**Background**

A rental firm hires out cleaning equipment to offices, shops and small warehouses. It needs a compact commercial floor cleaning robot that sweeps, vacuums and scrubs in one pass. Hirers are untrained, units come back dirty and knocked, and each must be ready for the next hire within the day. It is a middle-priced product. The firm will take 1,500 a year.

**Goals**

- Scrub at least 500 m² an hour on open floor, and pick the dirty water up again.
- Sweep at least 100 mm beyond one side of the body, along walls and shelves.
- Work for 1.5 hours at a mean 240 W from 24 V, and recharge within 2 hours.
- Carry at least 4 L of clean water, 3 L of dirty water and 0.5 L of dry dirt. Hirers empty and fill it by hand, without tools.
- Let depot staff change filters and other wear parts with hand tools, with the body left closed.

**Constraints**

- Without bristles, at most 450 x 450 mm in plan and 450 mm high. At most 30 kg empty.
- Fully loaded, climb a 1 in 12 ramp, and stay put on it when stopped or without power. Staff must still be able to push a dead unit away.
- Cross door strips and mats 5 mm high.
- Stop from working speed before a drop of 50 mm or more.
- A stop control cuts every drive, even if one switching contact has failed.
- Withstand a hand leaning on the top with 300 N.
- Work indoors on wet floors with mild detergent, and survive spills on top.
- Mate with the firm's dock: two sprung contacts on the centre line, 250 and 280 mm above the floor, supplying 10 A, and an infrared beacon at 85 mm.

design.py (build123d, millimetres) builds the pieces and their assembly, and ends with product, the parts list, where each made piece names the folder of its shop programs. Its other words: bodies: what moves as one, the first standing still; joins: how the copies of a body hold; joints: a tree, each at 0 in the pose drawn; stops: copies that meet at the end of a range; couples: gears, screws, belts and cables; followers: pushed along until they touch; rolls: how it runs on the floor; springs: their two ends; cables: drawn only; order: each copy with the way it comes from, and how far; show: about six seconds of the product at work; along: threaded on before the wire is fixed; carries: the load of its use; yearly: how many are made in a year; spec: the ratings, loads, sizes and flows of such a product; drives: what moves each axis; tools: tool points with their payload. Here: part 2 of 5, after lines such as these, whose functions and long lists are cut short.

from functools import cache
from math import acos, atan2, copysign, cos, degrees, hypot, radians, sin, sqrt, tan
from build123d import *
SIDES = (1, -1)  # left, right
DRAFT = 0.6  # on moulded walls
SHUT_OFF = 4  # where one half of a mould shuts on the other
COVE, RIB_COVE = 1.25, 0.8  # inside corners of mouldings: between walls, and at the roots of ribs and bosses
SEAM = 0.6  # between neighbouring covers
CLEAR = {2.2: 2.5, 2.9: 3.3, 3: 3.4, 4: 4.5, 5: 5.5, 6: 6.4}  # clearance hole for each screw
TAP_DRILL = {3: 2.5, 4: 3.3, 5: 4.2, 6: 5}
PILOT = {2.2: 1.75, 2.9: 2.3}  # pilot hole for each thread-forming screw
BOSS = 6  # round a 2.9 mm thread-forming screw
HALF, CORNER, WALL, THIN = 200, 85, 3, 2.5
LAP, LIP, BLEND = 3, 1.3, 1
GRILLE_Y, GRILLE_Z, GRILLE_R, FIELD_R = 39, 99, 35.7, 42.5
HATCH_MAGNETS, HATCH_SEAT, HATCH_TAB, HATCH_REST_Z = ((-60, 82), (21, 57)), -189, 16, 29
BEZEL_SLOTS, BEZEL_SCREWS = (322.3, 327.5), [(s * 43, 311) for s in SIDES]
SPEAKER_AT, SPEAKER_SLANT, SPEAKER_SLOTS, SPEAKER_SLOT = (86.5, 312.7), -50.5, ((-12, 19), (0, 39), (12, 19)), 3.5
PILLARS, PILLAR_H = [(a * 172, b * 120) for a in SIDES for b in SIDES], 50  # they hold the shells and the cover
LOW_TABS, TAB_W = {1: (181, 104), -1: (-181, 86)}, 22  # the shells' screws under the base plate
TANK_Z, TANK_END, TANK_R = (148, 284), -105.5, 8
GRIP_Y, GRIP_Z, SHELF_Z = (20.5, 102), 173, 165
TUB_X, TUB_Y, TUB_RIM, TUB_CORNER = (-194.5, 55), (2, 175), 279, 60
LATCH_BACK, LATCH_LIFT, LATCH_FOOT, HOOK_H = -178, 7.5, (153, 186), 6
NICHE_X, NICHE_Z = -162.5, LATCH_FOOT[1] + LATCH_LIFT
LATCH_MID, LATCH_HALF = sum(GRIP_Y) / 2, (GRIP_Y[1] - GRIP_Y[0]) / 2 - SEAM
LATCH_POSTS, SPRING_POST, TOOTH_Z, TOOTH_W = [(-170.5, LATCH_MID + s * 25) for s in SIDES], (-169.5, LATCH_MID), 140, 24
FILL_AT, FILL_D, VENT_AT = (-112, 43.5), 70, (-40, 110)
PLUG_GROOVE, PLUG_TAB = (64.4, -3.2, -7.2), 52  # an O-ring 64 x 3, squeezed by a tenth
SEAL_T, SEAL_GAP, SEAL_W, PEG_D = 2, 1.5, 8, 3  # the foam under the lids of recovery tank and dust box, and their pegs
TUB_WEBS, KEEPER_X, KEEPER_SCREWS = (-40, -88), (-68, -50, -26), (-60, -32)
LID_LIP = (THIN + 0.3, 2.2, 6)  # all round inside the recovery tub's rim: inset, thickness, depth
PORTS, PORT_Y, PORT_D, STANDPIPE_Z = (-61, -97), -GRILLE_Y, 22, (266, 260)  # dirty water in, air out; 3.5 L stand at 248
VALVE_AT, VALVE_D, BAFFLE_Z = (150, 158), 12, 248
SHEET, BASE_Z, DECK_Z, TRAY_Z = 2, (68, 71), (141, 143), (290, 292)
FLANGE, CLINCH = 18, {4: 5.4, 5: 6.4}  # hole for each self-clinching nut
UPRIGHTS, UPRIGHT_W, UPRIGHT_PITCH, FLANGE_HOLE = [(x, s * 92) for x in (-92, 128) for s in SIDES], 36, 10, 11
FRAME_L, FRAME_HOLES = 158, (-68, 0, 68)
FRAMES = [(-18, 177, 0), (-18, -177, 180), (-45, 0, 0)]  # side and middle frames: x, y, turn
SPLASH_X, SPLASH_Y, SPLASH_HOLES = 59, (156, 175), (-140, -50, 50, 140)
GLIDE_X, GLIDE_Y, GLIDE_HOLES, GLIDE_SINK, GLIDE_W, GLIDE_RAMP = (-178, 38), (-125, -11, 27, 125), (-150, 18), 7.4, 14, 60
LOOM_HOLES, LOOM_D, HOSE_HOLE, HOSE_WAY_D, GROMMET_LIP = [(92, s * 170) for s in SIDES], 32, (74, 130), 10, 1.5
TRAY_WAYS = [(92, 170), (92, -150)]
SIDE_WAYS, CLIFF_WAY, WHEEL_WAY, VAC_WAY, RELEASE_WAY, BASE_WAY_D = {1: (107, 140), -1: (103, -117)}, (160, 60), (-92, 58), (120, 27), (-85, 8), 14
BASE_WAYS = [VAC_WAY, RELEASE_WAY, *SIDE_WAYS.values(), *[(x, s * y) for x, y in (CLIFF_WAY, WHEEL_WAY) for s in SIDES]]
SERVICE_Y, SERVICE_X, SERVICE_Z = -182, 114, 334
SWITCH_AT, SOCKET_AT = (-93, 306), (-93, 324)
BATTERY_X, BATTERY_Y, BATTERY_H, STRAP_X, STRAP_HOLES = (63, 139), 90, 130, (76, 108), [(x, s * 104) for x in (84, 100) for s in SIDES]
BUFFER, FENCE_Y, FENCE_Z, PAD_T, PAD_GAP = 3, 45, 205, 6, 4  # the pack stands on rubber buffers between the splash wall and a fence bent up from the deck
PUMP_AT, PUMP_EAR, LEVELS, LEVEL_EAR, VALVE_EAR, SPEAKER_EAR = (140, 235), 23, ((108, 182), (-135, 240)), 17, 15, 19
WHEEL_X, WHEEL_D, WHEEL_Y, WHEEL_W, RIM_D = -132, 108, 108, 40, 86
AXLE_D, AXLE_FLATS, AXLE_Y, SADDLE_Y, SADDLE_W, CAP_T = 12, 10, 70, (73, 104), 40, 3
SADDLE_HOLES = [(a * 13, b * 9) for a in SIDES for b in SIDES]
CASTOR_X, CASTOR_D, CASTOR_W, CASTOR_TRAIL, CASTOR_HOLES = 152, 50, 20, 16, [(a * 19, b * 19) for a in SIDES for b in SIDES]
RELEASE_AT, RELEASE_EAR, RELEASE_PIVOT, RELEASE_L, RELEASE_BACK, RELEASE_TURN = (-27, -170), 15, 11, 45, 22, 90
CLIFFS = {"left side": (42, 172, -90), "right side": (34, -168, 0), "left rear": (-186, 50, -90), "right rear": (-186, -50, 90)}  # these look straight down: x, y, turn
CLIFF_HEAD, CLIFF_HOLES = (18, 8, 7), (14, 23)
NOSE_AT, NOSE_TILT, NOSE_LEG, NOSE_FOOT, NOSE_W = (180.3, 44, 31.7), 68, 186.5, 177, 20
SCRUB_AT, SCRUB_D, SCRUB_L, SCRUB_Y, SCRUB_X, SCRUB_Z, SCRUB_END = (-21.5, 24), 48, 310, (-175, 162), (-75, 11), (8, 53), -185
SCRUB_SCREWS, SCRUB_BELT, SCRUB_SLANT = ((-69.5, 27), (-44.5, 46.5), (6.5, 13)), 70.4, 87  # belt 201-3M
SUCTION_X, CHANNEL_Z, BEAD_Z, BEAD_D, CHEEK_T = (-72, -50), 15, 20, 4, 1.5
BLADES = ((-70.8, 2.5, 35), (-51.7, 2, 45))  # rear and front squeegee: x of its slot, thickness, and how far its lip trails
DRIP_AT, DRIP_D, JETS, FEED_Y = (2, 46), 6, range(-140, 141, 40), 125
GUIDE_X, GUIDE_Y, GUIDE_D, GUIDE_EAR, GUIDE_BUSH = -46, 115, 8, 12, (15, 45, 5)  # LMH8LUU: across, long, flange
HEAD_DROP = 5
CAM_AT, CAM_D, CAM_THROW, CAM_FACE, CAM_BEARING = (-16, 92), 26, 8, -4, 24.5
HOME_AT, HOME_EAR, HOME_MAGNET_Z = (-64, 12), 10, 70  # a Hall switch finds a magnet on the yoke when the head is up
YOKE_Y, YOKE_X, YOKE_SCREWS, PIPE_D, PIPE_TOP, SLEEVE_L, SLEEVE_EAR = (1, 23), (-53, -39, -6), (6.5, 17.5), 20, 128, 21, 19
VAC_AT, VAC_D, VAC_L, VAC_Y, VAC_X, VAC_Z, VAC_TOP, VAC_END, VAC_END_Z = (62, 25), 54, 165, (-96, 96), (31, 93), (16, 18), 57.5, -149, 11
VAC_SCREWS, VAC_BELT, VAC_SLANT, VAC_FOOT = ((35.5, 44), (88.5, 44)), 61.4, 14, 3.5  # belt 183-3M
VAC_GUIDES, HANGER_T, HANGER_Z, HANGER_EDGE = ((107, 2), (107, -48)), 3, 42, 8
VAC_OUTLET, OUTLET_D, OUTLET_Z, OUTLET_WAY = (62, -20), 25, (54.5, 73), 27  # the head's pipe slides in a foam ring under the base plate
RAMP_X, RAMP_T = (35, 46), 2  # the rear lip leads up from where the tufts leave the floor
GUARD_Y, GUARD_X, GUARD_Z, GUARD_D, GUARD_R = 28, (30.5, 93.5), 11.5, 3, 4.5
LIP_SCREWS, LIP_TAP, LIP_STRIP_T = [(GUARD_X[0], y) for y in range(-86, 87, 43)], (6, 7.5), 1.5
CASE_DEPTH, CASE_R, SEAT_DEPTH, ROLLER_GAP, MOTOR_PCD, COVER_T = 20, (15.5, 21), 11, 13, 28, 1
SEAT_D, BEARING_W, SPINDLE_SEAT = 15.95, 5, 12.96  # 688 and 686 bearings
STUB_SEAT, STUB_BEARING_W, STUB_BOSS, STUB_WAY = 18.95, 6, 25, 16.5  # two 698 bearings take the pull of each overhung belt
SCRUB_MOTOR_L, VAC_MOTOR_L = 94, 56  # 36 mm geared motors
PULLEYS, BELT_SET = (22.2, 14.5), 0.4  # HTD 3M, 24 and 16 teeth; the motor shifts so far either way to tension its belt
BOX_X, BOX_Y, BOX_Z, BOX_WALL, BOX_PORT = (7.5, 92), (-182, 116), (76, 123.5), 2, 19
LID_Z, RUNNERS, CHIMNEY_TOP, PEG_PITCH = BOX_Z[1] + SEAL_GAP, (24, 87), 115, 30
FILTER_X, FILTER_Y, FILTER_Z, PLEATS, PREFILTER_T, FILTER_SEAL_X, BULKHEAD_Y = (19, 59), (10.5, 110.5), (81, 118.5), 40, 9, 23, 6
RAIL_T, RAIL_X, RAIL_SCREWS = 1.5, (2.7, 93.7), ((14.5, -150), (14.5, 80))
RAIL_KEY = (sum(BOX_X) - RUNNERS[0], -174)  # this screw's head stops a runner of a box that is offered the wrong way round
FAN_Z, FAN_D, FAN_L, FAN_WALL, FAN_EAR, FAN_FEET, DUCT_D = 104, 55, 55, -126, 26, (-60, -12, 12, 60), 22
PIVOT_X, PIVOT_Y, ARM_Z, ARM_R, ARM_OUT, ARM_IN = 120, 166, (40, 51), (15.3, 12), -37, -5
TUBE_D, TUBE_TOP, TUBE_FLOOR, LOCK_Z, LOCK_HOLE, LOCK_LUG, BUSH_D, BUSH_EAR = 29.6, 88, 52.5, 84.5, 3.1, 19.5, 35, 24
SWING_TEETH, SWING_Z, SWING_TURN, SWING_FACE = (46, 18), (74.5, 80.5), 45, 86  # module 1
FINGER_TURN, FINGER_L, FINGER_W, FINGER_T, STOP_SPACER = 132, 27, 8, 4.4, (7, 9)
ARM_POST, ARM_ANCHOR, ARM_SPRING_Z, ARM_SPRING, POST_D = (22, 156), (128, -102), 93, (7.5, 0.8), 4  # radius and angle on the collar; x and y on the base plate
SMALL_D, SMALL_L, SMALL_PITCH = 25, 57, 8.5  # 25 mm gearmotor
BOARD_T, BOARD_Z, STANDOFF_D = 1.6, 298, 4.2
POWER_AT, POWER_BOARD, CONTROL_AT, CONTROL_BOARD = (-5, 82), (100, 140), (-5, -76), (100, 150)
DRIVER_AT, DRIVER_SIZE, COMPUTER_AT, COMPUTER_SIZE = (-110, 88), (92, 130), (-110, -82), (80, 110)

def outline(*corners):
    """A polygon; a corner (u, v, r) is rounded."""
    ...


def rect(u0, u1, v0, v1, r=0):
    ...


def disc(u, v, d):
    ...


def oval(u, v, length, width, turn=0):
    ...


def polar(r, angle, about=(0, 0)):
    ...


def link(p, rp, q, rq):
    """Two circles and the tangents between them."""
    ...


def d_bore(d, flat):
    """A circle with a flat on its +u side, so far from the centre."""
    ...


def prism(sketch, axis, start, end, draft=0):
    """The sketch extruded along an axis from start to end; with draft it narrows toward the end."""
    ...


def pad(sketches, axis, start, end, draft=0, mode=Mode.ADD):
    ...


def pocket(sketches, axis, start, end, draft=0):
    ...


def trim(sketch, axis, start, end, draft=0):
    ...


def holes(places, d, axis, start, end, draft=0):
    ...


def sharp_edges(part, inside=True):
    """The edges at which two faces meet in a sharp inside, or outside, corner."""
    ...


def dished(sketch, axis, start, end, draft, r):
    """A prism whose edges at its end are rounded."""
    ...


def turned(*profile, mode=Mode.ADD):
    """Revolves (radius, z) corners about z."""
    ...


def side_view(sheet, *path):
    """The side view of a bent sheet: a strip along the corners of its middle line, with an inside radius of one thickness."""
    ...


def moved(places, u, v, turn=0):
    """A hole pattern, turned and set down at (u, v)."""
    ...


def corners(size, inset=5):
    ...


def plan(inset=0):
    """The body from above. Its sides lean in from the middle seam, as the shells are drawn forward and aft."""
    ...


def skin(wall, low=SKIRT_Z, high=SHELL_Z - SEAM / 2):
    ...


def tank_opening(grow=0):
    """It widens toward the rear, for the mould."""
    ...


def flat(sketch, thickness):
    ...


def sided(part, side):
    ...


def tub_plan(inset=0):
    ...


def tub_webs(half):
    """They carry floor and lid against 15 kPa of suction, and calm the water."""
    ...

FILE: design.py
def make_recovery_lid():
    """It lifts right off, so that the tub can be poured out over its round corner and scrubbed. The keeper and the suction press it on its seal.."""
    x, y, (inset, t, depth) = PORTS[0], PORT_Y, LID_LIP
    lip = prism(tub_plan(inset), "z", TUB_RIM, TUB_RIM - depth, 3) - prism(tub_plan(inset + t), "z", TUB_RIM, TUB_RIM - depth, -1)  # the walls' rims bear on it
    with BuildPart() as part:
        add(sided(prism(tub_plan(), "z", TUB_RIM, TUB_RIM + THIN) + lip, -1))
        pad(tub_webs(0.9), "z", TUB_RIM, TUB_RIM - SEAL_GAP)
        baffle = prism(disc(x, y, 39.4), "z", TUB_RIM, BAFFLE_Z, DRAFT) - prism(disc(x, y, 35), "z", TUB_RIM, BAFFLE_Z, -DRAFT)
        add(baffle & prism(rect(x - 30, x + 6, y - 30, y + 30), "z", TUB_RIM, BAFFLE_Z, DRAFT))  # it keeps the spray from the float
        fillet(sharp_edges(part), RIB_COVE)
    return part.part


def make_recovery_seal():  # closed-cell foam
    with BuildPart() as part:
        add(sided(prism((tub_plan() - tub_plan(LID_LIP[0])).face(), "z", 0, SEAL_T), -1))
    return part.part


def make_tank_plug():
    r, (groove, upper, lower) = FILL_D / 2, PLUG_GROOVE
    with BuildPart() as part:
        turned((0, -10.5), (r - 1.5, -10.5), (r - 0.5, -9), (r - 0.45, lower - 0.1), (groove / 2, lower), (groove / 2, upper), (r - 0.4, upper + 0.1), (r - 0.35, 0),
               (r + 4, 0), (r + 4, 2), (r - 4, 2), (r - 4.5, -8), (0, -8))
        pad(rect(-r + 3, r - 3, -1.2, 1.2), "z", -9, 2, 1)
        pad(rect(r - 2, PLUG_TAB, -9, 9, 4), "z", 0, 2)  # to lever it out
    return part.part


def make_tank_keeper():
    """Under the tray. Its two runners hold the recovery tank down on the port gasket, as the shell's edge does at the rear;
    the tray springs by what the tolerances ask.."""
    (start, knee, end), top, low = KEEPER_X, TRAY_Z[0], TUB_RIM + THIN + 0.2
    with BuildPart() as part:
        pad(rect(start, end, -9, 9, 2), "z", top, top - THIN)
        runner = prism(outline((start + 1, top - 1), (start + 1, top - THIN), (knee, low), (end - 1, low), (end - 0.8, top - 1)), "y", -9, 9)
        add([runner & prism(rect(start - 5, end + 5, s * 6.5 - 1.1, s * 6.5 + 1.1), "z", top - 1, low, 1) for s in SIDES])
        holes([(x, 0) for x in KEEPER_SCREWS], CLEAR[3], "z", top, top - THIN)
    return part.part


def tank_face(side):
    with BuildPart() as part:
        add(skin(THIN))
        trim(tank_opening(), "y", SEAM, HALF + 1)
        pocket(rect(*GRIP_Y, TANK_Z[0] - 10, GRIP_Z, 5), "x", -HALF - 1, -HALF + 10)
        rear = part.edges().filter_by_position(Axis.X, -HALF - 0.1, -HALF + 0.1)
        fillet(rear.filter_by_position(Axis.Z, TANK_Z[0] + 1, TANK_Z[1] - 1).filter_by_position(Axis.Y, 0, GRIP_Y[1] + 1), BLEND)  # the middle seam and the grip
        pad([rect(y - 0.8, y + 0.8, NICHE_Z + 6, TUB_RIM - 4) for y in (14, LATCH_MID, 108)], "x", -HALF + THIN, TUB_X[0] + 2)  # weld ribs
        pocket(tub_plan(), "z", TUB_RIM, TANK_Z[0], DRAFT)
    return sided(part.part, side)


def make_left_tank_face():
    return tank_face(1)


def make_right_tank_face():
    return tank_face(-1)


def finger_room():
    """Its sides lean, as the mould shuts along their edges."""
    half, heights = LATCH_HALF - 2.1, (TANK_Z[0], SHELF_Z - WALL)
    room = prism(rect(-HALF - 5, 0, -half, half), "z", *heights, SHUT_OFF) & prism(rect(-2 * HALF, LATCH_BACK - 0.2, -HALF, HALF), "z", *heights, DRAFT)
    return room.fillet(COVE, room.edges().filter_by_position(Axis.Z, TANK_Z[0] + 1, SHELF_Z))


def hook_room(wall=0):
    """The pocket's roof rises behind its lip, so that the finger tips can pull the tank."""
    return dished(rect(5.7 - HALF - wall, LATCH_BACK - 0.4 + wall, -26 - wall, 26 + wall, 1.5 + wall), "z", SHELF_Z - WALL - COVE, SHELF_Z - WALL + HOOK_H + wall, DRAFT, COVE)


def make_latch():
    """A finger box that lifts its tooth out of the deck. It is drawn about its own middle in y."""
    half, low = LATCH_HALF, TANK_Z[0]
    posts = [(x, y - LATCH_MID) for x, y in LATCH_POSTS]
    with BuildPart() as part:
        pad(rect(-HALF + 0.5, LATCH_BACK + THIN, -half, half), "z", low, NICHE_Z - LATCH_LIFT, DRAFT)
        pocket(rect(-HALF - 5, LATCH_BACK + 0.2, -half - 5, half + 5), "z", NICHE_Z, SHELF_Z, DRAFT)
        fillet(part.edges().filter_by(Axis.X, tolerance=2).filter_by_position(Axis.Z, SHELF_Z - 0.1, SHELF_Z + 0.1), 3)
        add(hook_room(2.2))
        add([finger_room(), hook_room()], mode=Mode.SUBTRACT)
        pad(rect(LATCH_BACK + 1, posts[0][0] + 7, -half + 6, half - 6), "z", LATCH_FOOT[0], LATCH_FOOT[0] + THIN)
        pad([link((x, y), 5.9, (LATCH_BACK + 1.3, y), 0.9) for x, y in posts], "z", LATCH_FOOT[0], LATCH_FOOT[1], DRAFT)  # sleeves 33 long, which don't cock
        fillet(sharp_edges(part), RIB_COVE)
        pad(disc(SPRING_POST[0], 0, 7.4), "z", LATCH_FOOT[0], LATCH_FOOT[0] + THIN + 1.2)  # the spring's seat
        holes(posts, 8.05, "z", LATCH_FOOT[1], LATCH_FOOT[0], 0.52)
        pad(outline((LATCH_BACK - 0.2, low), (LATCH_BACK - 0.1, TOOTH_Z), (LATCH_BACK + 0.6, TOOTH_Z), (LATCH_BACK + THIN, low)), "y", -TOOTH_W / 2, TOOTH_W / 2)
        ramp = prism(outline((LATCH_BACK + 0.5, TOOTH_Z), polar(15, 33, (LATCH_BACK + 0.5, TOOTH_Z)), (LATCH_BACK + 13.3, LATCH_FOOT[0]), (LATCH_BACK + 0.5, LATCH_FOOT[0])), "y", -half, half)
        add([ramp & prism(rect(-HALF, 0, s * 8 - 1.1, s * 8 + 1.1), "z", LATCH_FOOT[0], TOOTH_Z, DRAFT) for s in SIDES])  # they lift it as the tank slides in
    return part.part


# ---- The frame

def pair(u, v, du=0, dv=0):
    return [(u + s * du, v + s * dv) for s in SIDES]


def upright_screws(end):
    """end: -1 at the feet, 1 at the tops."""
    return [p for x, y in UPRIGHTS for p in pair(x, y + end * FLANGE_HOLE * (1 if y > 0 else -1), UPRIGHT_PITCH)]


def frame_screws(end):
    return [p for x, y, turn in FRAMES for p in moved([(u, -end * FLANGE_HOLE) for u in FRAME_HOLES], x, y, turn)]


SWING_AT = polar(sum(SWING_TEETH) / 2, SWING_TURN, (PIVOT_X, -PIVOT_Y))
SADDLE_SCREWS = [p for s in SIDES for p in moved(SADDLE_HOLES, WHEEL_X, s * sum(SADDLE_Y) / 2)]
CASTOR_SCREWS = moved(CASTOR_HOLES, CASTOR_X, 0)
CLIFF_SCREWS = [p for x, y, turn in CLIFFS.values() for p in moved([(u, 0) for u in CLIFF_HOLES], x, y, turn)]
NOSE_Y, NOSE_PITCH = NOSE_AT[1] + sum(CLIFF_HOLES) / 2, (CLIFF_HOLES[1] - CLIFF_HOLES[0]) / 2
NOSE_SCREWS = [p for s in SIDES for p in pair(NOSE_FOOT, s * NOSE_Y, 0, NOSE_PITCH)]
RELEASE_SCREWS = pair(*RELEASE_AT, RELEASE_EAR)
BUSH_SCREWS = [p for s in SIDES for p in pair(PIVOT_X, s * PIVOT_Y, BUSH_EAR)]
COLLAR_EAR = polar(BUSH_EAR, -60)
COLLAR_SCREW = moved([COLLAR_EAR], PIVOT_X, PIVOT_Y, ARM_IN)[0]
FINGER_STOP = moved([(FINGER_L, -(FINGER_W + STOP_SPACER[0]) / 2)], PIVOT_X, -PIVOT_Y, ARM_OUT + FINGER_TURN)[0]
HOME_SCREWS = pair(*HOME_AT, 0, HOME_EAR)
GUIDES = [*pair(GUIDE_X, 0, 0, GUIDE_Y), *VAC_GUIDES]
GUIDE_SCREWS = [p for at in GUIDES for p in pair(*at, 0, GUIDE_EAR)]
SWING_FOOT, LIFT_FOOT = pair(SWING_AT[0], SWING_AT[1] + 27, 6.5), pair(CAM_AT[0], CAM_FACE - FLANGE_HOLE, 8) + pair(CAM_AT[0], CAM_BEARING + SHEET + FLANGE_HOLE, 8)
FAN_FOOT = [(FAN_WALL + 13, y) for y in FAN_FEET]
FAN_SCREWS = [p for s in SIDES for p in pair(s * GRILLE_Y, FAN_Z, FAN_EAR, FAN_EAR)]
TAB_SCREWS = [p for way in SIDES for p in pair(LOW_TABS[way][0], 0, 0, LOW_TABS[way][1])]
SPLASH_SCREWS = [(SPLASH_X - FLANGE_HOLE, y) for y in SPLASH_HOLES]
GLIDE_SCREWS = [(x, y) for y in GLIDE_Y for x in GLIDE_HOLES]
SLEEVE_SCREWS = [p for x in PORTS for p in pair(x, PORT_Y, 0, SLEEVE_EAR)]
WALL_SCREWS = [*pair(*PUMP_AT, 0, PUMP_EAR), *pair(*VALVE_AT, VALVE_EAR), *[p for at in LEVELS for p in pair(*at, 0, LEVEL_EAR)]]
SPEAKER_SCREWS = pair(*SPEAKER_AT, SPEAKER_EAR)
BOARD_SCREWS = moved(corners(POWER_BOARD), *POWER_AT) + moved(corners(CONTROL_BOARD), *CONTROL_AT)
UNIT_SCREWS = moved(corners(DRIVER_SIZE, 6), *DRIVER_AT) + moved(corners(COMPUTER_SIZE, 6), *COMPUTER_AT)


def make_base_plate():
    low, high = BASE_Z
    t, mid = high - low, (low + high) / 2
    root, tab, motor = HATCH_SEAT + 2 * t, HATCH_TAB / 2, HEADS["scrub"]["motor"][0]
    with BuildPart() as part:
        pad(plan(5), "z", low, high)
        pocket([rect(-HALF - 20, WHEEL_X + WHEEL_D / 2 + 4, s * (WHEEL_Y - 3), s * (HALF + 20), 6) for s in SIDES], "z", low, high)  # wheels
        pocket([rect(-HALF, 34, SCRUB_Y[1] - 4, HALF + 20, 6), rect(motor - 8, motor + 8, SCRUB_Y[1] - SCRUB_MOTOR_L - 2, SCRUB_Y[1] + 10, 3)], "z", low, high)  # scrub drive, and its motor over a dip
        pocket(rect(YOKE_X[0] - 2, YOKE_X[2] + 2, YOKE_Y[0] - 2, YOKE_Y[1] + 2, 2), "z", low, high)
        for x, z in HATCH_MAGNETS:  # tabs for the hatch's magnets
            pocket([rect(x - tab - 3, x + tab + 3, -HALF, root), *[oval(x + s * (tab + 1.5), root, 9, 3, 90) for s in SIDES]], "z", low, high)
            pad(side_view(t, (root + 1, mid), (HATCH_SEAT + t / 2, mid), (HATCH_SEAT + t / 2, z + 9 if z > mid else HATCH_REST_Z - 3)), "x", x - tab, x + tab)
        pocket([disc(PORTS[0], PORT_Y, PIPE_D + 3), disc(*VAC_OUTLET, OUTLET_WAY), *[disc(x, y, GUIDE_D + 2) for x, y in GUIDES],
                *[disc(PIVOT_X, s * PIVOT_Y, BUSH_D) for s in SIDES], *[disc(x, y, BASE_WAY_D) for x, y in BASE_WAYS]], "z", low, high)
        holes([*RAIL_SCREWS, *NOSE_SCREWS], CLEAR[3], "z", low, high)
        holes(SADDLE_SCREWS, CLINCH[5], "z", low, high)
        holes([*CASTOR_SCREWS, *BUSH_SCREWS, COLLAR_SCREW, FINGER_STOP, ARM_ANCHOR, *SWING_FOOT, *LIFT_FOOT, *FAN_FOOT, *TAB_SCREWS, *upright_screws(-1)], 4, "z", low, high)
        holes([*CLIFF_SCREWS, *GUIDE_SCREWS, *HOME_SCREWS, *RELEASE_SCREWS, RAIL_KEY], 3, "z", low, high)
    return part.part


def z_post(length, low, high, places, way):
    """A Z section that stands on a foot toward way in y and has nuts in its top flange."""
    with BuildPart() as part:
        pad(side_view(SHEET, (way * FLANGE, low + SHEET / 2), (0, low + SHEET / 2), (0, high - SHEET / 2), (-way * FLANGE, high - SHEET / 2)), "x", -length / 2, length / 2)
        holes([(x, way * FLANGE_HOLE) for x in places], CLEAR[4], "z", low, low + SHEET)
        holes([(x, -way * FLANGE_HOLE) for x in places], CLINCH[4], "z", high - SHEET, high)
    return part.part


def make_upright():
    return z_post(UPRIGHT_W, BASE_Z[1], DECK_Z[0], (-UPRIGHT_PITCH, UPRIGHT_PITCH), -1)


def make_side_frame():
    return z_post(FRAME_L, DECK_Z[1], TRAY_Z[0], FRAME_HOLES, 1)


def make_deck():
    mid, fence, root = sum(DECK_Z) / 2, BATTERY_X[1] + BUFFER + SHEET / 2, BATTERY_X[1] + BUFFER - SHEET
    with BuildPart() as part:
        pad(plan(4.5), "z", *DECK_Z)
        trim(outline((-HALF, -HALF), (115, -HALF), (115, -120, 6), (150, -120, 6), (150, 120, 6), (115, 120, 6), (115, HALF), (-HALF, HALF)), "z", *DECK_Z)
        pocket([rect(root - 1, HALF, -FENCE_Y - 3, FENCE_Y + 3), *[oval(root - 1, s * (FENCE_Y + 1.5), 8, 3) for s in SIDES]], "z", *DECK_Z)
        pad(side_view(SHEET, (root - 2, mid), (fence, mid), (fence, FENCE_Z)), "y", -FENCE_Y, FENCE_Y)
        pocket([rect(LATCH_BACK - 1, LATCH_BACK + 8, s * LATCH_MID - TOOTH_W / 2 - 2, s * LATCH_MID + TOOTH_W / 2 + 2, 1) for s in SIDES], "z", *DECK_Z)
        pocket([*[disc(x, PORT_Y, PORT_D + 5) for x in PORTS], *[disc(x, y, LOOM_D) for x, y in LOOM_HOLES], disc(*HOSE_HOLE, HOSE_WAY_D)], "z", *DECK_Z)
        holes(upright_screws(1) + SPLASH_SCREWS, CLEAR[4], "z", *DECK_Z)
        holes(frame_screws(-1) + STRAP_HOLES, CLINCH[4], "z", *DECK_Z)
        holes(GLIDE_SCREWS + SLEEVE_SCREWS, 3, "z", *DECK_Z)
    return part.part


def make_splash_wall():
    low, high, faces = DECK_Z[1] + SHEET / 2, TRAY_Z[0] - SHEET / 2, (SPLASH_X - SHEET / 2, SPLASH_X + SHEET / 2)
    with BuildPart() as part:
        pad(side_view(SHEET, (SPLASH_X - FLANGE, low), (SPLASH_X, low), (SPLASH_X, high), (SPLASH_X - FLANGE, high)), "y", -SPLASH_Y[0], SPLASH_Y[0])
        pad(rect(-SPLASH_Y[1], SPLASH_Y[1], low + 6, high - 6, 3), "x", *faces)
        holes(SPLASH_SCREWS, CLINCH[4], "z", DECK_Z[1], TRAY_Z[0])
        pocket([disc(*VALVE_AT, 13), *[disc(y, z, 22) for y, z in LEVELS]], "x", *faces)
        holes(WALL_SCREWS, 3, "x", *faces)
    return part.part


def make_tray():
    mid, root, faces = sum(TRAY_Z) / 2, SERVICE_Y + 2 * SHEET, (SERVICE_Y, SERVICE_Y + SHEET)
    with BuildPart() as part:
        pad(plan(4.5), "z", *TRAY_Z)
        pocket([rect(-HALF, HALF, -HALF, root + 3), rect(SPLASH_X + 3, HALF + 20, -100, 100, 8),
                rect(SPLASH_X + 3, STRAP_X[1] + 8, -114, 114, 6)], "z", *TRAY_Z)  # the battery and its strap lift out
        pocket([rect(x + copysign(8, x), x + copysign(40, x), y - TAB_W / 2 - 3, y + TAB_W / 2 + 3, 2) for x, y in PILLARS], "z", *TRAY_Z)  # the shells' tabs are free to spring by the frame's tolerance
        pad(side_view(SHEET, (root + 4, mid), (SERVICE_Y + SHEET / 2, mid), (SERVICE_Y + SHEET / 2, SERVICE_Z)), "x", -SERVICE_X, SERVICE_X)
        holes(TRAY_WAYS, LOOM_D, "z", *TRAY_Z)
        holes(frame_screws(1) + SPLASH_SCREWS, CLEAR[4], "z", *TRAY_Z)
        holes(PILLARS + UNIT_SCREWS, CLINCH[4], "z", *TRAY_Z)
        holes([(x, PORT_Y) for x in KEEPER_SCREWS], 3, "z", *TRAY_Z)
        holes(BOARD_SCREWS, STANDOFF_D, "z", *TRAY_Z)
        pocket([Pos(*SWITCH_AT) * rect(-9.55, 9.55, -6.4, 6.4), disc(*SOCKET_AT, 12.1), rect(-20, 20, BEZEL_SLOTS[0] - 3, BEZEL_SLOTS[1] + 3, 2), disc(*SPEAKER_AT, 20),
                *[disc(x, z, CLEAR[2.9]) for x, z in BEZEL_SCREWS], *[disc(x, z, 3) for x, z in SPEAKER_SCREWS]], "y", *faces)
    return part.part


def make_battery_strap():
    y, low, high = BATTERY_Y + 1.2, DECK_Z[1] + SHEET / 2, DECK_Z[1] + BATTERY_H + PAD_GAP + SHEET / 2
    with BuildPart() as part:
        pad(side_view(SHEET, (-y - 21, low), (-y, low), (-y, high), (y, high), (y, low), (y + 21, low)), "x", *STRAP_X)
        holes(STRAP_HOLES, CLEAR[4], "z", DECK_Z[1], DECK_Z[1] + SHEET)
    return part.part


def make_battery_pad():
    return flat(rect(-15, 15, -80, 80, 3), PAD_T)


def make_glide_strip():
    """A tank's nose rides up its sloping end."""
    (x0, x1), t = GLIDE_X, TANK_Z[0] - DECK_Z[1]
    run = t / 2 * tan(radians(GLIDE_RAMP))
    with BuildPart() as part:
        pad(outline((x0 - run, 0), (x1, 0), (x1, t), (x0 + run, t)), "y", -GLIDE_W / 2, GLIDE_W / 2)
        with Locations(*[(x, 0, t) for x in GLIDE_HOLES]):
            CounterSinkHole(CLEAR[3] / 2, GLIDE_SINK / 2, counter_sink_angle=90)
    return part.part


def saddle_section():
    """Its slot is shallower than the axle's flats, so that the cap squeezes them."""
    axle, w, slot = WHEEL_D / 2, SADDLE_W / 2, AXLE_D / 2 + 0.1
    low, seat = axle - AXLE_FLATS / 2 + 0.3, axle + AXLE_FLATS / 2
    return outline((-w, low, 1), (-slot, low, 0.5), (-slot, seat, 0.5), (slot, seat, 0.5), (slot, low, 0.5), (w, low, 1), (w, BASE_Z[0], 1), (-w, BASE_Z[0], 1))


def make_axle_saddle():
    length = SADDLE_Y[1] - SADDLE_Y[0]
    with BuildPart() as part:
        pad(saddle_section(), "y", -length / 2, length / 2)
        holes(SADDLE_HOLES, CLEAR[5], "z", 0, BASE_Z[0])
    return part.part


def make_axle_cap():
    length = SADDLE_Y[1] - SADDLE_Y[0]
    with BuildPart() as part:
        pad(rect(-SADDLE_W / 2, SADDLE_W / 2, -length / 2, length / 2, 2), "z", 0, CAP_T)
        holes(SADDLE_HOLES, CLEAR[5], "z", 0, CAP_T)
    return part.part


def nose_plane(y, side=1):
    """The face that a front drop sensor lies on; the sensor looks along its +z."""
    return Plane((NOSE_AT[0], y, NOSE_AT[2]), x_dir=(0, side, 0), z_dir=(sin(radians(NOSE_TILT)), 0, -cos(radians(NOSE_TILT))))


def make_cliff_bracket():
    foot, middle = BASE_Z[0] - SHEET / 2, polar(SHEET / 2, NOSE_TILT + 90, NOSE_AT[::2])
    knee, tip = (NOSE_LEG, middle[1] + (NOSE_LEG - middle[0]) * tan(radians(NOSE_TILT))), polar(-5, NOSE_TILT, middle)
    with BuildPart() as part:
        pad(side_view(SHEET, (NOSE_FOOT - 6, foot), (NOSE_LEG, foot), knee, tip), "y", -NOSE_W / 2, NOSE_W / 2)
        holes(pair(NOSE_FOOT, 0, 0, NOSE_PITCH), 3, "z", BASE_Z[0], BASE_Z[0] - SHEET)
        add([nose_plane(s * NOSE_PITCH).location * prism(disc(0, 0, 3), "z", 0, -SHEET) for s in SIDES], mode=Mode.SUBTRACT)
    return part.part


# ---- Scrub head and vacuum head. Both have a belt drive on the left, and give up their roller to the right:
# end block and roller draw straight out through the hatch, the vacuum head's under the side drop sensor, its tufts bending over the guard bars.

HEADS = {
    "scrub": dict(at=SCRUB_AT, ends=SCRUB_Y, outer=SCRUB_END, screws=SCRUB_SCREWS, motor=polar(SCRUB_BELT, SCRUB_SLANT, SCRUB_AT), belt=SCRUB_BELT, slant=SCRUB_SLANT, length=SCRUB_L, arch=SCRUB_D / 2 + 2),
    "vacuum": dict(at=VAC_AT, ends=VAC_Y, outer=VAC_END, screws=VAC_SCREWS, motor=polar(VAC_BELT, VAC_SLANT, VAC_AT), belt=VAC_BELT, slant=VAC_SLANT, length=VAC_L, arch=VAC_D / 2 + 1.5)}
END_TAP, POST_TAP, YOKE_TAP = (11.5, 14.5), (12.6, 14), (8, 10.5)  # depth of thread and of drill
PIPE_SEAL = 4
PIPE_SEAT, PIPE_FOOT, PICKUP_D, OUTLET_SEAT, GUARD_HOLE, HANGER_TAP = 20.25, 26, 12, 25.25, (3.1, 7.5), (12, 14)
VAC_RISE = BASE_Z[0] - HEADS["vacuum"]["motor"][1] - CASE_R[1]  # until the drive case meets the base plate
JET_D, JET_L = 0.4, 4  # each jet takes 1.4 kPa for its share of 50 mL a minute, ten times the head of a 3 degree slope


def scrub_section():
    """The roof of the suction channel between two keyhole slots, the roller's arch, and a water gallery.."""
    (x0, x1), (low, top), (s0, s1), r = SCRUB_X, SCRUB_Z, SUCTION_X, HEADS["scrub"]["arch"]
    front, back, crown = SCRUB_AT[0] + r, SCRUB_AT[0] - r, SCRUB_AT[1] + r
    body = outline((x0, top, 2), (x1, top, 2), (x1, 40, 1), (front + 3, 36, 2), (front + 3, 20, 2), (x1, 17, 1), (x1, low, 1), (2, low, 1), (2, 16, 1), (front, 19, 1),
                   (front, crown, r - 0.2), (back, crown, r - 0.2), (back, CHANNEL_Z, 0.5), (x0, CHANNEL_Z, 0.5))
    void = outline((s1, PIPE_FOOT + 1, 1), (s1, top - 6, 1), (s0, top - 6, 1), (s0, 34, 1), (s0 + 6.5, 31, 2), (s0 + 6.5, PIPE_FOOT + 1, 1))
    slots = [piece for x, t, _ in BLADES for piece in (disc(x, BEAD_Z, BEAD_D + 0.2), rect(x - t / 2 - 0.05, x + t / 2 + 0.05, low, BEAD_Z))]
    return (body - [void, disc(*DRIP_AT, DRIP_D), *slots]).face()


def jet_way():
    return Vector(DRIP_AT[0] - SCRUB_AT[0], 0, DRIP_AT[1] - SCRUB_AT[1]).normalized()

def jet_places():
    """In the arch, on the line from the roller's axis to the gallery."""
    return [Plane(Vector(SCRUB_AT[0], y, SCRUB_AT[1]) + jet_way() * HEADS["scrub"]["arch"], z_dir=-jet_way()) for y in JETS]


def blind_threads(places, size, axis, face, way, depths):
    for d, depth in zip((size, TAP_DRILL[size]), depths):
        holes(places, d, axis, face, face + way * depth)


def end_holes(head):
    for end, way in zip(head["ends"], SIDES):
        blind_threads(head["screws"], 4, "y", end, way, END_TAP)


def make_scrub_housing():
    top = SCRUB_Z[1]
    with BuildPart() as part:
        pad(scrub_section(), "y", *SCRUB_Y)
        end_holes(HEADS["scrub"])
        holes([(PORTS[0], PORT_Y)], PIPE_SEAT, "z", top, PIPE_FOOT)
        holes([(PORTS[0], PORT_Y)], PIPE_SEAT, "z", PIPE_FOOT, PIPE_FOOT - 3, 59)
        holes([(PORTS[0], PORT_Y)], PICKUP_D, "z", PIPE_FOOT, CHANNEL_Z)
        blind_threads(pair(GUIDE_X, 0, 0, GUIDE_Y), 6, "z", top, -1, POST_TAP)
        blind_threads([(GUIDE_X, y) for y in YOKE_SCREWS], 4, "z", top, -1, YOKE_TAP)
        holes([(FEED_Y, DRIP_AT[1])], 5, "x", SCRUB_X[1], DRIP_AT[0])
        add([place.location * prism(disc(0, 0, 3), "z", 1, -JET_L - 1) for place in jet_places()], mode=Mode.SUBTRACT)
    return part.part


def lip_line(blade):
    """The middle of a squeegee's lip: its knee under the housing, and its tip on the floor."""
    x, _, trail = blade
    knee = CHANNEL_Z - 1
    return (x, knee), (x - knee * tan(radians(trail)), 0)


def squeegee(blade, end):
    """Its bead slides into the housing from the right. The lip trails, and gives 3 N a mm at most."""
    (x, t, trail), ((_, knee), (tip, _)), way = blade, lip_line(blade), SIDES[end]
    half, rise = t / 2 / cos(radians(trail)), t / 2 * tan(radians(trail / 2))
    near, far = SCRUB_Y[end] + way * 0.1, SCRUB_Y[1 - end] - way * (CHEEK_T + 0.3)
    rear, front = (lip_line(b) for b in BLADES)
    with BuildPart() as part:
        pad([disc(x, BEAD_Z, BEAD_D), outline((x - t / 2, BEAD_Z), (x - t / 2, knee + rise), (tip - half, 0), (tip + half, 0), (x + t / 2, knee - rise), (x + t / 2, BEAD_Z))], "y", near, far)
        pad(outline((rear[0][0], CHANNEL_Z - 0.1), *rear, *front[::-1], (front[0][0], CHANNEL_Z - 0.1)), "y", near, near + way * CHEEK_T)
    return part.part


def make_rear_squeegee():
    return squeegee(BLADES[0], 1)


def make_front_squeegee():
    with BuildPart() as part:
        add(squeegee(BLADES[1], 0))
        pocket([rect(y - 2, y + 2, -2, 3.5, 1) for y in JETS], "x", SCRUB_X[0], SCRUB_AT[0])  # water passes to the suction channel
    return part.part


def vacuum_section():
    """The arch lies close round the roller, whose rows carry dirt and air to the outlet.."""
    (x0, x1), x, foot = VAC_X, VAC_AT[0], VAC_FOOT
    body = outline((x0, VAC_TOP, 5), (x1, VAC_TOP, 5), (x1, 30, 2), (x1 + foot, 27, 1), (x1 + foot, VAC_Z[1], 1), (x, VAC_Z[1]), (x, VAC_Z[0]), (x0 - foot, VAC_Z[0], 0.5), (x0 - foot, 26, 1), (x0, 29, 2))
    return (body - disc(*VAC_AT, 2 * HEADS["vacuum"]["arch"])).face()


HANGER_SCREWS = [(y, HANGER_Z) for _, y in VAC_GUIDES]


def make_vacuum_housing():
    with BuildPart() as part:
        pad(vacuum_section(), "y", *VAC_Y)
        end_holes(HEADS["vacuum"])
        holes([VAC_OUTLET], OUTLET_SEAT, "z", VAC_TOP, OUTLET_Z[0])
        holes([VAC_OUTLET], OUTLET_SEAT, "z", OUTLET_Z[0], OUTLET_Z[0] - 3, 59)
        holes([VAC_OUTLET], OUTLET_D - 3, "z", VAC_TOP, VAC_AT[1])
        blind_threads(HANGER_SCREWS, 4, "x", VAC_X[1], -1, HANGER_TAP)
        blind_threads(LIP_SCREWS, 3, "z", VAC_Z[0], 1, LIP_TAP)
        for x, z in zip(GUARD_X, VAC_Z):
            holes(pair(x, 0, 0, GUARD_Y), GUARD_HOLE[0], "z", z, z + GUARD_HOLE[1])
    return part.part


def make_vacuum_hanger():
    """The guide posts find their bushes in its wide holes before their nuts are drawn up.."""
    ((x, left), (_, right)), web, top = VAC_GUIDES, VAC_X[1] + HANGER_T / 2, SCRUB_Z[1]
    with BuildPart() as part:
        pad(side_view(HANGER_T, (web, HANGER_Z - HANGER_EDGE), (web, top - HANGER_T / 2), (x + HANGER_EDGE, top - HANGER_T / 2)), "y", right - HANGER_EDGE, left + HANGER_EDGE)
        holes(VAC_GUIDES, CLEAR[6], "z", top, top - HANGER_T)
        holes(HANGER_SCREWS, CLEAR[4], "x", VAC_X[1], VAC_X[1] + HANGER_T)
    return part.part


def make_outlet_pipe():
    return tube(OUTLET_D, OUTLET_D - 3, OUTLET_Z[1] - OUTLET_Z[0])


def make_outlet_seal():  # closed-cell foam
    return tube(OUTLET_D + 8, OUTLET_D - 2.8, PIPE_SEAL)


def lip_front():
    """The vacuum lip's upper side: down the housing's back, under its foot, and down the ramp."""
    back = VAC_X[0] - VAC_FOOT
    return (back, VAC_Z[0] + 9), (back, VAC_Z[0]), (RAMP_X[0], VAC_Z[0]), (RAMP_X[1], 0.5)


def make_vacuum_lip():
    """The roller throws the dirt up its ramp. It folds back over a strip, in three lengths between the guard bars."""
    (back, top), (_, foot), (knee, _), (tip, low) = lip_front()
    with BuildPart() as part:
        pad(outline(*lip_front(), (tip - 1.5, low), (knee - 1, foot - RAMP_T), (back - RAMP_T, foot - RAMP_T), (back - RAMP_T, top)), "y", *VAC_Y)
        pocket([rect(GUARD_X[0] - 1.8, tip + 5, s * GUARD_Y - 1.8, s * GUARD_Y + 1.8, 1) for s in SIDES], "z", 0, foot)
        holes(LIP_SCREWS, CLEAR[3], "z", foot, foot - RAMP_T)
    return part.part


def make_lip_strip():
    """It clamps the vacuum lip under the housing's foot, and comes off downward past the guard bars."""
    (back, _), (_, foot), (knee, _), _ = lip_front()
    top, low = foot - RAMP_T, foot - RAMP_T - LIP_STRIP_T
    with BuildPart() as part:
        pad(rect(back - RAMP_T, knee - 1.5, VAC_Y[0] + 1, VAC_Y[1] - 1), "z", top, low)
        pocket([rect(GUARD_X[0] - 1.8, knee + 5, s * GUARD_Y - 1.8, s * GUARD_Y + 1.8, 1) for s in SIDES], "z", top, low)
        holes(LIP_SCREWS, CLEAR[3], "z", top, low)
    return part.part


GUARD_TIPS = [z + GUARD_HOLE[1] - 0.5 for z in VAC_Z]


def make_guard_bar():
    with BuildPart() as part:
        with BuildLine(Plane.XZ) as path:
            FilletPolyline((GUARD_X[0], GUARD_TIPS[0]), (GUARD_X[0], GUARD_Z), (GUARD_X[1], GUARD_Z), (GUARD_X[1], GUARD_TIPS[1]), radius=GUARD_R)
        with BuildSketch(Plane(path.line @ 0, z_dir=path.line % 0)):
            Circle(GUARD_D / 2)
        sweep()
    return part.part


def end_face(name, inset=0, low=0):
    """What closes the end of a head's profile."""
    if name == "scrub":
        return rect(SCRUB_X[0] + inset, SCRUB_X[1] - inset, SCRUB_Z[0] + inset + low, SCRUB_Z[1] - inset, max(3.5 - inset, 1.5))
    x0, x1, bottom, top, r = VAC_X[0] + inset, VAC_X[1] - inset, VAC_END_Z + inset + low, VAC_TOP - inset, 5 - inset
    return outline((x0, bottom, r), (VAC_AT[0] + 6, bottom, 10), (VAC_X[1] - 11 - inset / 2, bottom + 3.5, 10 - inset), (VAC_X[1] - 7 - inset / 2, VAC_Z[1] + inset, 2 + inset),
                   (x1, VAC_Z[1] + inset, max(r - 1.5, 1.5)), (x1, top, r), (x0, top, r))


def cover_screws(head):
    """Beside the scrub head's belt; at the ends of the vacuum head's, as a side brush sweeps under it."""
    along = 0.65
    beside = pair(along * head["belt"], 0, 0, CASE_R[0] + along * (CASE_R[1] - CASE_R[0]) + 1)
    return moved(beside if head is HEADS["scrub"] else [(-CASE_R[0] - 1, 0), (head["belt"] + CASE_R[1] + 1, 0)], *head["at"], head["slant"])


def motor_screws(head):
    return [polar(MOTOR_PCD / 2, head["slant"] + 45 + 90 * k, head["motor"]) for k in range(4)]


def belt_room(head, inset=0):
    return link(head["at"], CASE_R[0] - inset, head["motor"], CASE_R[1] - inset)


def bearing_seat(head, d, mouth, floor, bored):
    """Cored with draft and a lead-in, then bored."""
    holes([head["at"]], d if bored else d - 0.5, "y", mouth, floor, 0 if bored else DRAFT)
    holes([head["at"]], d + 0.6, "y", mouth, mouth + copysign(1.2, floor - mouth), 30)


def pilots(head):
    return [polar(head["arch"] - PEG_D / 2, 90 + s * 40, head["at"]) for s in SIDES]


def pilot_pegs(head, root, face):
    """Two pegs enter the profile's arch, and centre the bearing under it."""
    way, taper = copysign(1, face - root), 2 * abs(face - root) * tan(radians(DRAFT))
    pad([disc(x, z, PEG_D + taper) for x, z in pilots(head)], "y", root, face + way * 2, DRAFT)
    pad([disc(x, z, PEG_D - 0.1) for x, z in pilots(head)], "y", face + way * 2, face + way * 3.2, 30)


def drive_case(name, bored):
    head = HEADS[name]
    y = head["ends"][1]
    with BuildPart() as part:
        pad(end_face(name), "y", y, y + WALL)
        pad(belt_room(head), "y", y, y + CASE_DEPTH, DRAFT)
        pad([disc(x, z, BOSS + 0.8) for x, z in cover_screws(head)], "y", y, y + CASE_DEPTH, DRAFT)
        fillet(sharp_edges(part), RIB_COVE)
        add(dished(belt_room(head, 2), "y", y + CASE_DEPTH, y + WALL, DRAFT, 1), mode=Mode.SUBTRACT)
        holes(head["screws"], 7.9, "y", y + WALL + 1, y + WALL)  # the screws' heads seat clear of the coves
        holes(cover_screws(head), PILOT[2.9], "y", y + CASE_DEPTH, y + WALL + 2, 0.55)
        pad(disc(*head["at"], STUB_BOSS), "y", y, y - SEAT_DEPTH, DRAFT)
        fillet(sharp_edges(part).filter_by_position(Axis.Y, y - 0.1, y + 0.1), RIB_COVE)
        pilot_pegs(head, y + 1, y)
        bearing_seat(head, STUB_SEAT, y - SEAT_DEPTH, y - SEAT_DEPTH + 2 * STUB_BEARING_W, bored)
        slots = [oval(*head["motor"], MOTOR_PCD + 3.6, 3.6, head["slant"] + s * 45) for s in SIDES]
        pocket([disc(*head["at"], STUB_WAY), disc(*head["motor"], 22 + 2 * BELT_SET), *slots, *[disc(x, z, CLEAR[4]) for x, z in head["screws"]]], "y", y, y + WALL)
    return part.part


def make_scrub_drive_case(bored=True):
    return drive_case("scrub", bored)


def make_vacuum_drive_case(bored=True):
    return drive_case("vacuum", bored)


def belt_cover(head):
    with BuildPart() as part:
        pad([belt_room(head), *[disc(x, z, 9) for x, z in cover_screws(head)]], "z", 0, COVER_T)
        holes(cover_screws(head), CLEAR[2.9], "z", 0, COVER_T)
    return part.part


def make_scrub_belt_cover():
    return belt_cover(HEADS["scrub"])


def make_vacuum_belt_cover():
    return belt_cover(HEADS["vacuum"])


def idle_seat(head):
    """Where the bearing at the roller's free end begins."""
    return head["ends"][1] - ROLLER_GAP - head["length"] - 3


def end_block(name, bored, ties, low, keel=0, ribs=()):
    head = HEADS[name]
    rim, outer, seat = head["ends"][0], head["outer"], idle_seat(head)
    taper = 2 * (rim - outer) * tan(radians(DRAFT))
    with BuildPart() as part:
        pad(end_face(name, 0, low), "y", rim, outer, DRAFT)
        pocket(end_face(name, THIN, low), "y", rim, outer + THIN, DRAFT)
        webs = [link(p, 4.3 + taper / 2, q, 4.4) for p, q in zip(head["screws"], ties)]
        if keel:  # in the deep block, the pegs stand on ribs from the screws' bosses
            webs += [link(p, 2.15, q, 1.4) for p, q in zip(pilots(head), head["screws"])]
        add([prism(web, "y", outer + 1, rim, DRAFT) & prism(end_face(name, 1, low), "y", outer, rim) for web in (*webs, *ribs)])
        if keel:  # the bearing's boss stands on the bottom wall
            add(prism(link(head["at"], 10.5, (head["at"][0], keel), 1), "y", outer + 1, rim, 0.6) & prism(end_face(name, 1.5, low), "y", outer, rim))
        else:
            pad(disc(*head["at"], 20.4 + taper), "y", outer + THIN, seat, DRAFT)
        fillet(sharp_edges(part), RIB_COVE)
        if keel:
            pad(disc(*head["at"], 19.6), "y", rim, seat, 0.6)
            pocket(rect(head["at"][0] - 3.5, head["at"][0] + 3.5, keel, head["at"][1] - 10, 1.5), "y", outer, rim - THIN, DRAFT)  # cored from below
        pilot_pegs(head, rim - 1 if keel else outer + 1, rim)
        bearing_seat(head, SEAT_D, seat, seat - BEARING_W, bored)
        add(dished(disc(*head["at"], 14), "y", seat - BEARING_W, outer + THIN, 0.55 if keel else DRAFT, RIB_COVE), mode=Mode.SUBTRACT)
        holes(head["screws"], CLEAR[4] - 0.2 + 2 * (rim - outer) * tan(radians(0.55)), "y", rim, outer, 0.55)
    return part.part


def make_scrub_end_block(bored=True):
    (x, z), tab = SCRUB_AT, sum(SUCTION_X) / 2 + 1
    rib = rect(SUCTION_X[1], SUCTION_X[1] + 1.8, 0, SCRUB_Z[1])  # it keeps the front squeegee in
    with BuildPart() as part:
        add(end_block("scrub", bored, ((-80, 27), (-44.5, 60), (6.5, 0)), -2, ribs=[rib]))
        pad([(disc(x, z, 21) - disc(x, z, 18)).face(), disc(x, z, 8),
             (rect(tab - 9, tab + 9, 7, 40, 8) & rect(-HALF, 0, 0, 22)).face() - rect(tab - 6.5, tab + 6.5, 9.5, 40, 6), rect(tab - 9, tab + 14, 20, 22)], "y", SCRUB_END, SCRUB_END - 0.8)
    return part.part


def make_vacuum_end_block(bored=True):
    return end_block("vacuum", bored, [(x + s * 15, z) for (x, z), s in zip(VAC_SCREWS, (-1, 1))], 0, keel=1)


STUB_HEAD, STUB_L, STUB_PIN, STUB_PIN_D, STUB_FLAT = (10.5, 12), 29, -7.5, 2.98, (3.5, 15)
STUB_D, PULLEY_BORE = 8.009, 7.97  # 8 m5 in the 698 bearings; the stub's head is backed while its pulley is pressed on
STUB_PROFILE = [(3.5, STUB_L), (STUB_D / 2, STUB_L - 0.5), (STUB_D / 2, 0), (STUB_HEAD[0] / 2, 0), (STUB_HEAD[0] / 2, 0.8 - STUB_HEAD[1]), (STUB_HEAD[0] / 2 - 0.8, -STUB_HEAD[1])]


def make_drive_stub():
    with BuildPart() as part:
        turned((0, STUB_L), *STUB_PROFILE, (0, -STUB_HEAD[1]))
        pocket(rect(STUB_FLAT[0], 6, -6, 6), "z", STUB_FLAT[1], STUB_L)
        holes([(0, STUB_PIN)], STUB_PIN_D, "x", -6, 6)
    return part.part


# Slip fits on shafts with a flat: nothing is pressed onto a gearmotor's bearings.
SMALL_BORE, SPINDLE_BORE, MOTOR_BORE = d_bore(4.04, 1.53), d_bore(6.04, 2.53), d_bore(8.04, 3.53)


def make_yoke():
    foot, lip = SCRUB_Z[1] + SHEET / 2, CAM_AT[1] + CAM_D / 2 - CAM_THROW + HEAD_DROP + SHEET / 2
    with BuildPart() as part:
        pad(side_view(SHEET, (YOKE_X[0], foot), (YOKE_X[1], foot), (YOKE_X[1], lip), (YOKE_X[2], lip)), "y", *YOKE_Y)
        holes([(GUIDE_X, y) for y in YOKE_SCREWS], CLEAR[4], "z", SCRUB_Z[1], SCRUB_Z[1] + SHEET)
    return part.part


def make_lift_cam(broached=True):
    with BuildPart() as part:
        pad(disc(0, CAM_THROW, CAM_D), "z", 0, 7, DRAFT)
        add(prism(disc(0, CAM_THROW, CAM_D - 4.6), "z", 7, THIN, 1) - prism(link((0, 0), 4.2, (0, -6), 7), "z", 0, 7, 1), mode=Mode.SUBTRACT)
        shoulder = CAM_BEARING - 0.3  # it keeps the cam on its shaft; the journal beyond runs in the second bracket
        pad(disc(0, 0, 8.2), "z", 7, shoulder, DRAFT)
        pad(disc(0, 0, 6.9), "z", shoulder, shoulder + 2.8)
        pocket(SMALL_BORE if broached else disc(SMALL_BORE.bounding_box().center().X, 0, 3.2), "z", 0, shoulder + 2.8, 0 if broached else 0.55)  # the shaft's flat drives it over 21 mm
    return part.part


def make_lift_bracket():
    (x, z), y, foot = CAM_AT, CAM_FACE + SHEET / 2, BASE_Z[1] + SHEET / 2
    with BuildPart() as part:
        pad(side_view(SHEET, (y - FLANGE - 1, foot), (y, foot), (y, z + 12)), "x", x - 14, x + 14)
        holes(LIFT_FOOT, CLEAR[4], "z", BASE_Z[1], BASE_Z[1] + SHEET)
        pocket([disc(x, z, 7.2), *[disc(u, v, CLEAR[3]) for u, v in pair(x, z, SMALL_PITCH)]], "y", CAM_FACE, CAM_FACE + SHEET)
    return part.part


def tube(outer, inner, length):
    return flat((disc(0, 0, outer) - disc(0, 0, inner)).face(), length)


def make_suction_pipe():
    return tube(PIPE_D, PIPE_D - 3, PIPE_TOP - PIPE_FOOT)


def make_port_sleeve():
    with BuildPart() as part:
        pad([oval(0, 0, 2 * SLEEVE_EAR + 9, 12, 90), disc(0, 0, PORT_D + 8)], "z", 0, -WALL)
        pad(disc(0, 0, PORT_D + 5.6), "z", 0, -SLEEVE_L, DRAFT)
        pad(disc(0, 0, PORT_D + 4.6), "z", 0, SHEET)  # through the deck, so that the gasket seals on it
        holes([(0, 0)], PORT_D + 0.1, "z", -SLEEVE_L, SHEET, DRAFT)
        holes(pair(0, 0, 0, SLEEVE_EAR), CLEAR[3], "z", 0, -WALL)
    return part.part


def make_pipe_seal():  # closed-cell foam, which drags the floating head by 3 N only
    return tube(PORT_D + 5, PIPE_D - 2.8, PIPE_SEAL)


def make_port_gasket():  # closed-cell foam
    half = (PORTS[0] - PORTS[1]) / 2
    return flat((oval(0, 0, 2 * half + PORT_D + 12, PORT_D + 12) - [disc(s * half, 0, PORT_D) for s in SIDES]).face(), 6.4)


# ---- Dust box and fans

def box_plan(inset=0):
    return rect(BOX_X[0] + inset, BOX_X[1] - inset, BOX_Y[0] + inset, BOX_Y[1] - inset, 5.5 - inset)


PEG_INSET, FILTER_FRONT = BOX_WALL + PEG_D / 2 + 0.3, FILTER_X[1] + PREFILTER_T
BOX_PEGS = [*[(x, y) for x in (BOX_X[0] + PEG_INSET, BOX_X[1] - PEG_INSET) for y in range(BOX_Y[0] + 14, BOX_Y[1], PEG_PITCH)],
            *[(sum(BOX_X) / 2, y) for y in (BOX_Y[0] + PEG_INSET, BOX_Y[1] - PEG_INSET)]]  # they hold the walls against the suction


def make_dust_box(drilled=True):
    low, rim = BOX_Z
    floor, mid, (y0, y1) = low + BOX_WALL, sum(BOX_X) / 2, FILTER_Y
    with BuildPart() as part:
        add(dished(box_plan(), "z", rim, low, DRAFT, BOX_WALL + 1))
        add(dished(box_plan(BOX_WALL), "z", rim, floor, DRAFT, 1), mode=Mode.SUBTRACT)
        pad(disc(*VAC_OUTLET, OUTLET_WAY + 4), "z", floor, CHIMNEY_TOP, DRAFT)  # the chimney keeps the dirt from falling back
        holes([VAC_OUTLET], OUTLET_WAY, "z", low, CHIMNEY_TOP, DRAFT)
        pad(rect(BOX_X[0] + 0.9, FILTER_FRONT + 3.2, BULKHEAD_Y - 1.2, BULKHEAD_Y + 1.2), "z", floor, rim, 0.52)  # with the filter, it shuts off the clean side
        pad([rect(x - 0.9, x + 0.9, a, b) for x in (FILTER_X[0] - 0.9, FILTER_FRONT + 0.9) for a, b in ((BULKHEAD_Y - 0.4, y0 + 3), (y1 - 3, BOX_Y[1] - 0.9))], "z", floor, rim - 6, 0.52)
        fillet(sharp_edges(part), RIB_COVE)
        pad([rect(FILTER_SEAL_X + SEAL_W + 2, FILTER_X[1] - 1, y - 0.7, y + 0.7) for y in (y0 + 20, y1 - 20)], "z", floor, FILTER_Z[0], 1)  # the filter stands on these
        pad([rect(x - 0.8, x + 0.8, BOX_Y[0] + 6, BOX_Y[1] - 6) for x in RUNNERS], "z", low, BASE_Z[1] + RAIL_T)  # runners
        pad(rect(mid - 25, mid + 25, BOX_Y[0] - 13, BOX_Y[0] + 1, 4), "z", rim, rim - THIN)  # grip; the hatch shuts just behind it
        pad(rect(mid - 21, mid + 21, BOX_Y[0] - 13, BOX_Y[0] - 10.8), "z", rim - THIN, rim - 12, DRAFT)  # finger tips hook behind this lip
        fillet(sharp_edges(part).filter_by_position(Axis.Z, 0, low + 0.1), 0.6)
        fillet(sharp_edges(part).filter_by_position(Axis.Y, -HALF, BOX_Y[0] + 0.5).filter_by(Axis.X), RIB_COVE)
        pocket(outline((BOX_Y[1] - 3.5, low), (BOX_Y[1] + 1.5, low), (BOX_Y[1] + 1.5, low + 3.2)), "x", *BOX_X)  # it rides onto the gasket
        if drilled:
            holes([(GRILLE_Y, FAN_Z)], BOX_PORT, "x", BOX_X[0], BOX_X[0] + 4)
    return part.part


def make_dust_lid():
    top, nose, (x, y), low = LID_Z + THIN, BOX_Y[1], VAC_OUTLET, CHIMNEY_TOP - 4
    with BuildPart() as part:
        pad([box_plan(0.5), rect(BOX_X[0] + 3, BOX_X[0] + 16, BOX_Y[0] - 10, BOX_Y[0] + 5, 3)], "z", LID_Z, top)
        hood = prism(disc(x, y, OUTLET_WAY + 10.4), "z", LID_Z, low, DRAFT) - prism(disc(x, y, OUTLET_WAY + 6.4), "z", LID_Z, low, -DRAFT)
        add(hood & prism(rect(x - 30, x + 30, y - 4, y + 30), "z", LID_Z, low, DRAFT))  # it turns the jet away from the filter
        fillet(sharp_edges(part), RIB_COVE)
        pad([disc(u, v, PEG_D) for u, v in BOX_PEGS], "z", LID_Z, LID_Z - 7, 3)
        pocket(outline((nose - 6, top), (nose, top), (nose, top - 1.5)), "x", *BOX_X)  # the rail's lips press it down on its seal
    return part.part


def make_lid_seal():  # closed-cell foam on the box's rim and bulkhead
    inside = rect(BOX_X[0] + SEAL_W, BOX_X[1] - SEAL_W, BOX_Y[0] + SEAL_W, BOX_Y[1] - SEAL_W, 1.5)
    branch = rect(BOX_X[0], FILTER_SEAL_X + 2 * SEAL_W, BULKHEAD_Y - SEAL_W / 2, BULKHEAD_Y + SEAL_W / 2, 1.5)
    return flat((box_plan(0.5) - [inside - branch, *[disc(x, y, PEG_D) for x, y in BOX_PEGS]]).face(), SEAL_T)
